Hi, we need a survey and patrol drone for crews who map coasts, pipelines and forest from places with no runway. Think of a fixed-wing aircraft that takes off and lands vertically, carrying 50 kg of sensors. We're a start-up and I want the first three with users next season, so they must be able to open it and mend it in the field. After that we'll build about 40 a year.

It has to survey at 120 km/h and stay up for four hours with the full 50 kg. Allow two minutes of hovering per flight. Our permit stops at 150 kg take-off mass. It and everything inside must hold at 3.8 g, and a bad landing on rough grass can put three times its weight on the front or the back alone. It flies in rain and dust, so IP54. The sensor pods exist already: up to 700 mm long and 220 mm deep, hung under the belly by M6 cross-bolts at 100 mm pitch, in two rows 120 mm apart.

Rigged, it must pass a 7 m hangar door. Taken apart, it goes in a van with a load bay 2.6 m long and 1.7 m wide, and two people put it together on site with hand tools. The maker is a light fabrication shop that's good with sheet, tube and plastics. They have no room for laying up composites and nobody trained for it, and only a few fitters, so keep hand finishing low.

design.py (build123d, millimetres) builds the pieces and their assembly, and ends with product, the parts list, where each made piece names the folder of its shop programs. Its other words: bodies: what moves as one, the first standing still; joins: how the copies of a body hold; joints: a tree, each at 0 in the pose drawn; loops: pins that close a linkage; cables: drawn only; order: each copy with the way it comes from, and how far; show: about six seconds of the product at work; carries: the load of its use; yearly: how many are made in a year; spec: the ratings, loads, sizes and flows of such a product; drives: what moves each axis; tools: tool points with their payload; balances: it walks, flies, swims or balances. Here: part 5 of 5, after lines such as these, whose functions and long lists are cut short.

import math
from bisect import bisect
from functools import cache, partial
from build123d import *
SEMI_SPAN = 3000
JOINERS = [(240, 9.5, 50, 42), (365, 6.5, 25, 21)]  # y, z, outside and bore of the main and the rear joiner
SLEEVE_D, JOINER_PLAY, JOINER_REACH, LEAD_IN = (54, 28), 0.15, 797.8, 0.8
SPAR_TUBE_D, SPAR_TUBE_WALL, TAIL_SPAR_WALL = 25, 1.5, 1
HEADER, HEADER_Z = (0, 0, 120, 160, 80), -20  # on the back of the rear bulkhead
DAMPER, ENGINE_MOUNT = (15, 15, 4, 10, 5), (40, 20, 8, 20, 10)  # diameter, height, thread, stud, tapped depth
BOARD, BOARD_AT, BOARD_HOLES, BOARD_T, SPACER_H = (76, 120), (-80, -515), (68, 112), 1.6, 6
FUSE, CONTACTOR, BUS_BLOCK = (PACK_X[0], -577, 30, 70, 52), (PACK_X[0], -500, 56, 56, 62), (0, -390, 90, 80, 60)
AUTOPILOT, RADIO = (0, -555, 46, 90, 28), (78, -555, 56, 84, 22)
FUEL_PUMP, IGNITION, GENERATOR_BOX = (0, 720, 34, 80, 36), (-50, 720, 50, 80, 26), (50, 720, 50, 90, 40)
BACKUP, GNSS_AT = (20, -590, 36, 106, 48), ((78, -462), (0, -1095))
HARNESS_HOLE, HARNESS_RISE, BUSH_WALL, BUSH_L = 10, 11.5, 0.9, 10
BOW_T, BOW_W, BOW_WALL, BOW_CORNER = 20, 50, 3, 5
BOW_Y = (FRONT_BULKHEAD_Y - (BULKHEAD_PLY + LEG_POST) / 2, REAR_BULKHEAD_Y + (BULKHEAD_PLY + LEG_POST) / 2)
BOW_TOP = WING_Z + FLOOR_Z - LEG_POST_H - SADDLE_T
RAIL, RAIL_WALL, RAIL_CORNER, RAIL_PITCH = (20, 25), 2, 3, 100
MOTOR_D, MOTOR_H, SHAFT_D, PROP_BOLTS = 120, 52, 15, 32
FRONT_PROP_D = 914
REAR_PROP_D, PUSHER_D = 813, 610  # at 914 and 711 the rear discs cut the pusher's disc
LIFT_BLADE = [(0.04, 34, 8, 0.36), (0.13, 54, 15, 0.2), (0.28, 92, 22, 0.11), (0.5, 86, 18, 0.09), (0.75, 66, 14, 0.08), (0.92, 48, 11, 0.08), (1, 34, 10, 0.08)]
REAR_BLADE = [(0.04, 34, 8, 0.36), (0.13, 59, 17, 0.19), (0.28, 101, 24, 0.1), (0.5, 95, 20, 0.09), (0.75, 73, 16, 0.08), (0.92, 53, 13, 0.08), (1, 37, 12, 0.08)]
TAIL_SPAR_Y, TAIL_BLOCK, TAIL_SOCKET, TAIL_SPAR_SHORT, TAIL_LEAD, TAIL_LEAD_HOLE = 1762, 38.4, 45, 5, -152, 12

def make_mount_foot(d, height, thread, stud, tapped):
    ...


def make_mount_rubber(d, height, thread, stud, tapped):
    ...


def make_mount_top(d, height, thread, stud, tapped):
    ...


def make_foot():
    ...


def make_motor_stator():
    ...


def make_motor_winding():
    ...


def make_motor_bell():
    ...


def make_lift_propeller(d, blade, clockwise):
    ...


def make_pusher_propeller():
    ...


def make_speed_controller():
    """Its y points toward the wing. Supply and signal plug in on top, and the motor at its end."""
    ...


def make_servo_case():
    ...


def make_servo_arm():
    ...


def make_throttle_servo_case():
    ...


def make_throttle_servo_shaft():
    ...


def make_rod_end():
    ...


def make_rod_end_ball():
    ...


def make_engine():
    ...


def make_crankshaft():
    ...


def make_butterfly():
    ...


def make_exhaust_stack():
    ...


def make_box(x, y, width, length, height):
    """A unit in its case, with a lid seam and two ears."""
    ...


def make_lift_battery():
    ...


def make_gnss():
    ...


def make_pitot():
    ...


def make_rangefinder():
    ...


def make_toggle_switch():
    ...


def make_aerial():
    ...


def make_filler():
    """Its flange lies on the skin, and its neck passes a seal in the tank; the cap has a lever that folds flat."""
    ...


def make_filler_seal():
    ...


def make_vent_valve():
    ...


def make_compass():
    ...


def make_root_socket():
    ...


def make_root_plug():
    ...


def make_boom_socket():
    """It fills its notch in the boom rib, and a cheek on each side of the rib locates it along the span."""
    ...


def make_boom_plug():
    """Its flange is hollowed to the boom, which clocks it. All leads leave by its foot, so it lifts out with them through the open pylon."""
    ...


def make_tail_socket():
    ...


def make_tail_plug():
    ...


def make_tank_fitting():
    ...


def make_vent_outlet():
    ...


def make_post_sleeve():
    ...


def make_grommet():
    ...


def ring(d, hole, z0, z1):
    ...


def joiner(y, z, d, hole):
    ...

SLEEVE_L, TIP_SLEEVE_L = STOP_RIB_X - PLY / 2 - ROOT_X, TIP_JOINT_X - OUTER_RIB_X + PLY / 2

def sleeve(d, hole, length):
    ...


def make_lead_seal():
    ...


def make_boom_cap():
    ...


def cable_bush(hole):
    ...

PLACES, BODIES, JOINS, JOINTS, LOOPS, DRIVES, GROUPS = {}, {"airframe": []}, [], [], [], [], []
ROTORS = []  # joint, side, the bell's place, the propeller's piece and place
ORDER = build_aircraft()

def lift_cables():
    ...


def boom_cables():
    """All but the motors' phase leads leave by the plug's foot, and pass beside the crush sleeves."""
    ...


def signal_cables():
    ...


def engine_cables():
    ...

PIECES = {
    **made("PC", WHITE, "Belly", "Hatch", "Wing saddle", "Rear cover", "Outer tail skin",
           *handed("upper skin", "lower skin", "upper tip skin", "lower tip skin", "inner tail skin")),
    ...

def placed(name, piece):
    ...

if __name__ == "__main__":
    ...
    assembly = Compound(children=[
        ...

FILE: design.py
        *placed("Arming switch", make_toggle_switch()),  # Arming switch
        *placed("Master switch", make_toggle_switch()),  # Master switch
        *placed("Motor stator", make_motor_stator()),  # Motor stator
        *placed("Motor winding", make_motor_winding()),  # Motor winding
        *placed("Motor bearing", ring(32, SHAFT_D, 0, 9)),  # Motor bearing
        *placed("Motor bell", make_motor_bell()),  # Motor bell
        *placed("Speed controller", make_speed_controller()),  # Speed controller
        *placed("Front propeller CW", make_lift_propeller(FRONT_PROP_D, LIFT_BLADE, clockwise=True)),  # Front propeller CW
        *placed("Front propeller CCW", make_lift_propeller(FRONT_PROP_D, LIFT_BLADE, clockwise=False)),  # Front propeller CCW
        *placed("Rear propeller CW", make_lift_propeller(REAR_PROP_D, REAR_BLADE, clockwise=True)),  # Rear propeller CW
        *placed("Rear propeller CCW", make_lift_propeller(REAR_PROP_D, REAR_BLADE, clockwise=False)),  # Rear propeller CCW
        *placed("Pusher propeller", make_pusher_propeller()),  # Pusher propeller
        *placed("Engine", make_engine()),  # Engine
        *placed("Crankshaft", make_crankshaft()),  # Crankshaft
        *placed("Butterfly", make_butterfly()),  # Butterfly
        *placed("Exhaust stack", make_exhaust_stack()),  # Exhaust stack
        *placed("Servo", make_servo_case()),  # Servo
        *placed("Servo arm", make_servo_arm()),  # Servo arm
        *placed("Throttle servo", make_throttle_servo_case()),  # Throttle servo
        *placed("Throttle servo shaft", make_throttle_servo_shaft()),  # Throttle servo shaft
        *placed("Rod end", make_rod_end()),  # Rod end
        *placed("Rod end ball", make_rod_end_ball()),  # Rod end ball
        *placed("Main joiner", joiner(*JOINERS[0])),  # Main joiner
        *placed("Rear joiner", joiner(*JOINERS[1])),  # Rear joiner
        *placed("Main sleeve", sleeve(SLEEVE_D[0], JOINERS[0][2], SLEEVE_L)),  # Main sleeve
        *placed("Rear sleeve", sleeve(SLEEVE_D[1], JOINERS[1][2], SLEEVE_L)),  # Rear sleeve
        *placed("Tip sleeve", sleeve(SLEEVE_D[1], SPAR_TUBE_D + JOINER_PLAY, TIP_SLEEVE_L)),  # Tip sleeve
        *placed("Lift battery", make_lift_battery()),  # Lift battery
        *placed("Backup battery", make_box(*BACKUP)),  # Backup battery
        *placed("Main fuse", make_box(*FUSE)),  # Main fuse
        *placed("Contactor", make_box(*CONTACTOR)),  # Contactor
        *placed("Bus block", make_box(*BUS_BLOCK)),  # Bus block
        *placed("Autopilot", make_box(*AUTOPILOT)),  # Autopilot
        *placed("Data radio", make_box(*RADIO)),  # Data radio
        *placed("Fuel pump", make_box(*FUEL_PUMP)),  # Fuel pump
        *placed("Header tank", make_box(*HEADER)),  # Header tank
        *placed("Ignition unit", make_box(*IGNITION)),  # Ignition unit
        *placed("Generator unit", make_box(*GENERATOR_BOX)),  # Generator unit
        *placed("Satellite receiver", make_gnss()),  # Satellite receiver
        *placed("Compass", make_compass()),  # Compass
        *placed("Pitot", make_pitot()),  # Pitot
        *placed("Rangefinder", make_rangefinder()),  # Rangefinder
        *placed("Aerial", make_aerial()),  # Aerial
        *placed("Filler", make_filler()),  # Filler
        *placed("Filler seal", make_filler_seal()),  # Filler seal
        *placed("Vent valve", make_vent_valve()),  # Vent valve
        *placed("Tank fitting", make_tank_fitting()),  # Tank fitting
        *placed("Vent outlet", make_vent_outlet()),  # Vent outlet
        *placed("Root socket", make_root_socket()),  # Root socket
        *placed("Root plug", make_root_plug()),  # Root plug
        *placed("Boom socket", make_boom_socket()),  # Boom socket
        *placed("Boom plug", make_boom_plug()),  # Boom plug
        *placed("Tail socket", make_tail_socket()),  # Tail socket
        *placed("Tail plug", make_tail_plug()),  # Tail plug
        *placed("Foot", make_foot()),  # Foot
        *placed("Post sleeve", make_post_sleeve()),  # Post sleeve
        *placed("Boom cap", make_boom_cap()),  # Boom cap
        *placed("Lead seal", make_lead_seal()),  # Lead seal
        *placed("Grommet", make_grommet()),  # Grommet
        *placed("Cable bush", cable_bush(HARNESS_HOLE)),  # Cable bush
        *placed("Tail lead bush", cable_bush(TAIL_LEAD_HOLE)),  # Tail lead bush
        *placed("Spacer", ring(6, 3.2, 0, SPACER_H)),  # Spacer
        *placed("Damper foot", make_mount_foot(*DAMPER)),  # Damper foot
        *placed("Damper rubber", make_mount_rubber(*DAMPER)),  # Damper rubber
        *placed("Damper top", make_mount_top(*DAMPER)),  # Damper top
        *placed("Engine mount foot", make_mount_foot(*ENGINE_MOUNT)),  # Engine mount foot
        *placed("Engine mount rubber", make_mount_rubber(*ENGINE_MOUNT)),  # Engine mount rubber
        *placed("Engine mount top", make_mount_top(*ENGINE_MOUNT)),  # Engine mount top
    ])

ROTOR_NAMES = [name for name, *_ in ROTORS]
FLAPS = {"right aileron": 1, "left aileron": -1, "right ruddervator": 1, "left ruddervator": 1}

product = {
    "name": "Hybrid VTOL fixed-wing survey drone",
    "yearly": 40,
    "pieces": PIECES,
    "bodies": BODIES,
    "joins": JOINS,
    "joints": JOINTS,
    "loops": LOOPS,
    "drives": DRIVES,
    "tools": [{"on": "Payload rail-1", "at": [0, sum(BOW_Y) / 2, BOW_TOP - BOW_T - RAIL[1]], "payload_kg": 50}],
    "carries": [{"on": ["Payload rail-1", "Payload rail-2"], "newtons": 490}],
    "balances": True,
    #   on bolted studs, main fuse, contactor and bus block (50 mm2); from a 350 A fuse each, a pair of sheathed 35 mm2 leads to each root socket
    #   and on to the boom's plug; from a 125 A fusible link each, a pair of 10 mm2 leads to each speed controller; three of 8 mm2 to each motor.
    #   The starter's two-core cable is tapped ahead of the contactor, through the bus block's 30 A fuse: the engine starts with the rotors dead.
    # Flight rail, 28 V, 10 A: the generator unit, and behind it the backup pack (25.2 V at most), joined by diodes on the power board. The generator
    #   charges the pack, the autopilot reads both, and the master switch turns the pack off. Fused branches: left and right wing, 7 A each (aileron
    #   and ruddervator servos, compass, signals of four speed controllers); engine bay, 3 A, through the harness and the generator unit's kill relay
    #   (ignition unit, fuel pump, fuel valve, throttle servo); data radio, 1 A; contactor coil, 1 A; charger, 1 A.
    # Three CAN buses, for left side, right side and engine bay. Each is looped from unit to unit without stubs, and has 120 ohms on the power
    #   board and at its far end: in the compass, or in the generator unit.
    # Autopilot rail, 4.7 V, 1.5 A: two regulators on the power board, joined by diodes. The autopilot feeds and reads both satellite receivers,
    #   which also give the heading, the rangefinder, the pitot and the bus block's current sensor.
    # Stop: the arming switch stands at off, engine, or engine and lift. One pole lies in the engine bay's feed, so that off cuts ignition, pump and
    #   fuel valve by wire; the other in the contactor's coil. In flight the autopilot can drop either, and the radio's kill line stops the engine.
    # Fuel: a weighted hose to the tank's middle, outlet, pump, header tank, valve, carburettor. The tank is filled from outside, and breathes through
    #   a float valve in its top and a hose to under the belly.
    # The avionics bay is sealed. Tank bay and engine bay are walled off from it and drained, and all that is electric in them is sealed.
    "cables": [*lift_cables(), *boom_cables(), *signal_cables(), *engine_cables()],
    "order": ORDER,
    "show": [
        {"move": {name: 720 for name in ROTOR_NAMES}, "seconds": 1.5, "steady": True},
        {"move": {**{name: 1440 for name in ROTOR_NAMES}, "throttle": 60, "pusher": 720}, "seconds": 1.5, "steady": True},
        {"move": {"pusher": 1440, **{name: 18 * way for name, way in FLAPS.items()}}, "seconds": 1, "steady": True},
        {"move": {"pusher": 2160, **{name: -18 * way for name, way in FLAPS.items()}}, "seconds": 1, "steady": True},
        {"move": {"pusher": 2880, "throttle": 0, **{name: 0 for name in FLAPS}}, "seconds": 1, "steady": True}],
    "spec": {"grams": 75000, "size": [2 * SEMI_SPAN, None, None], "volts": 89, "ip": 54},
}
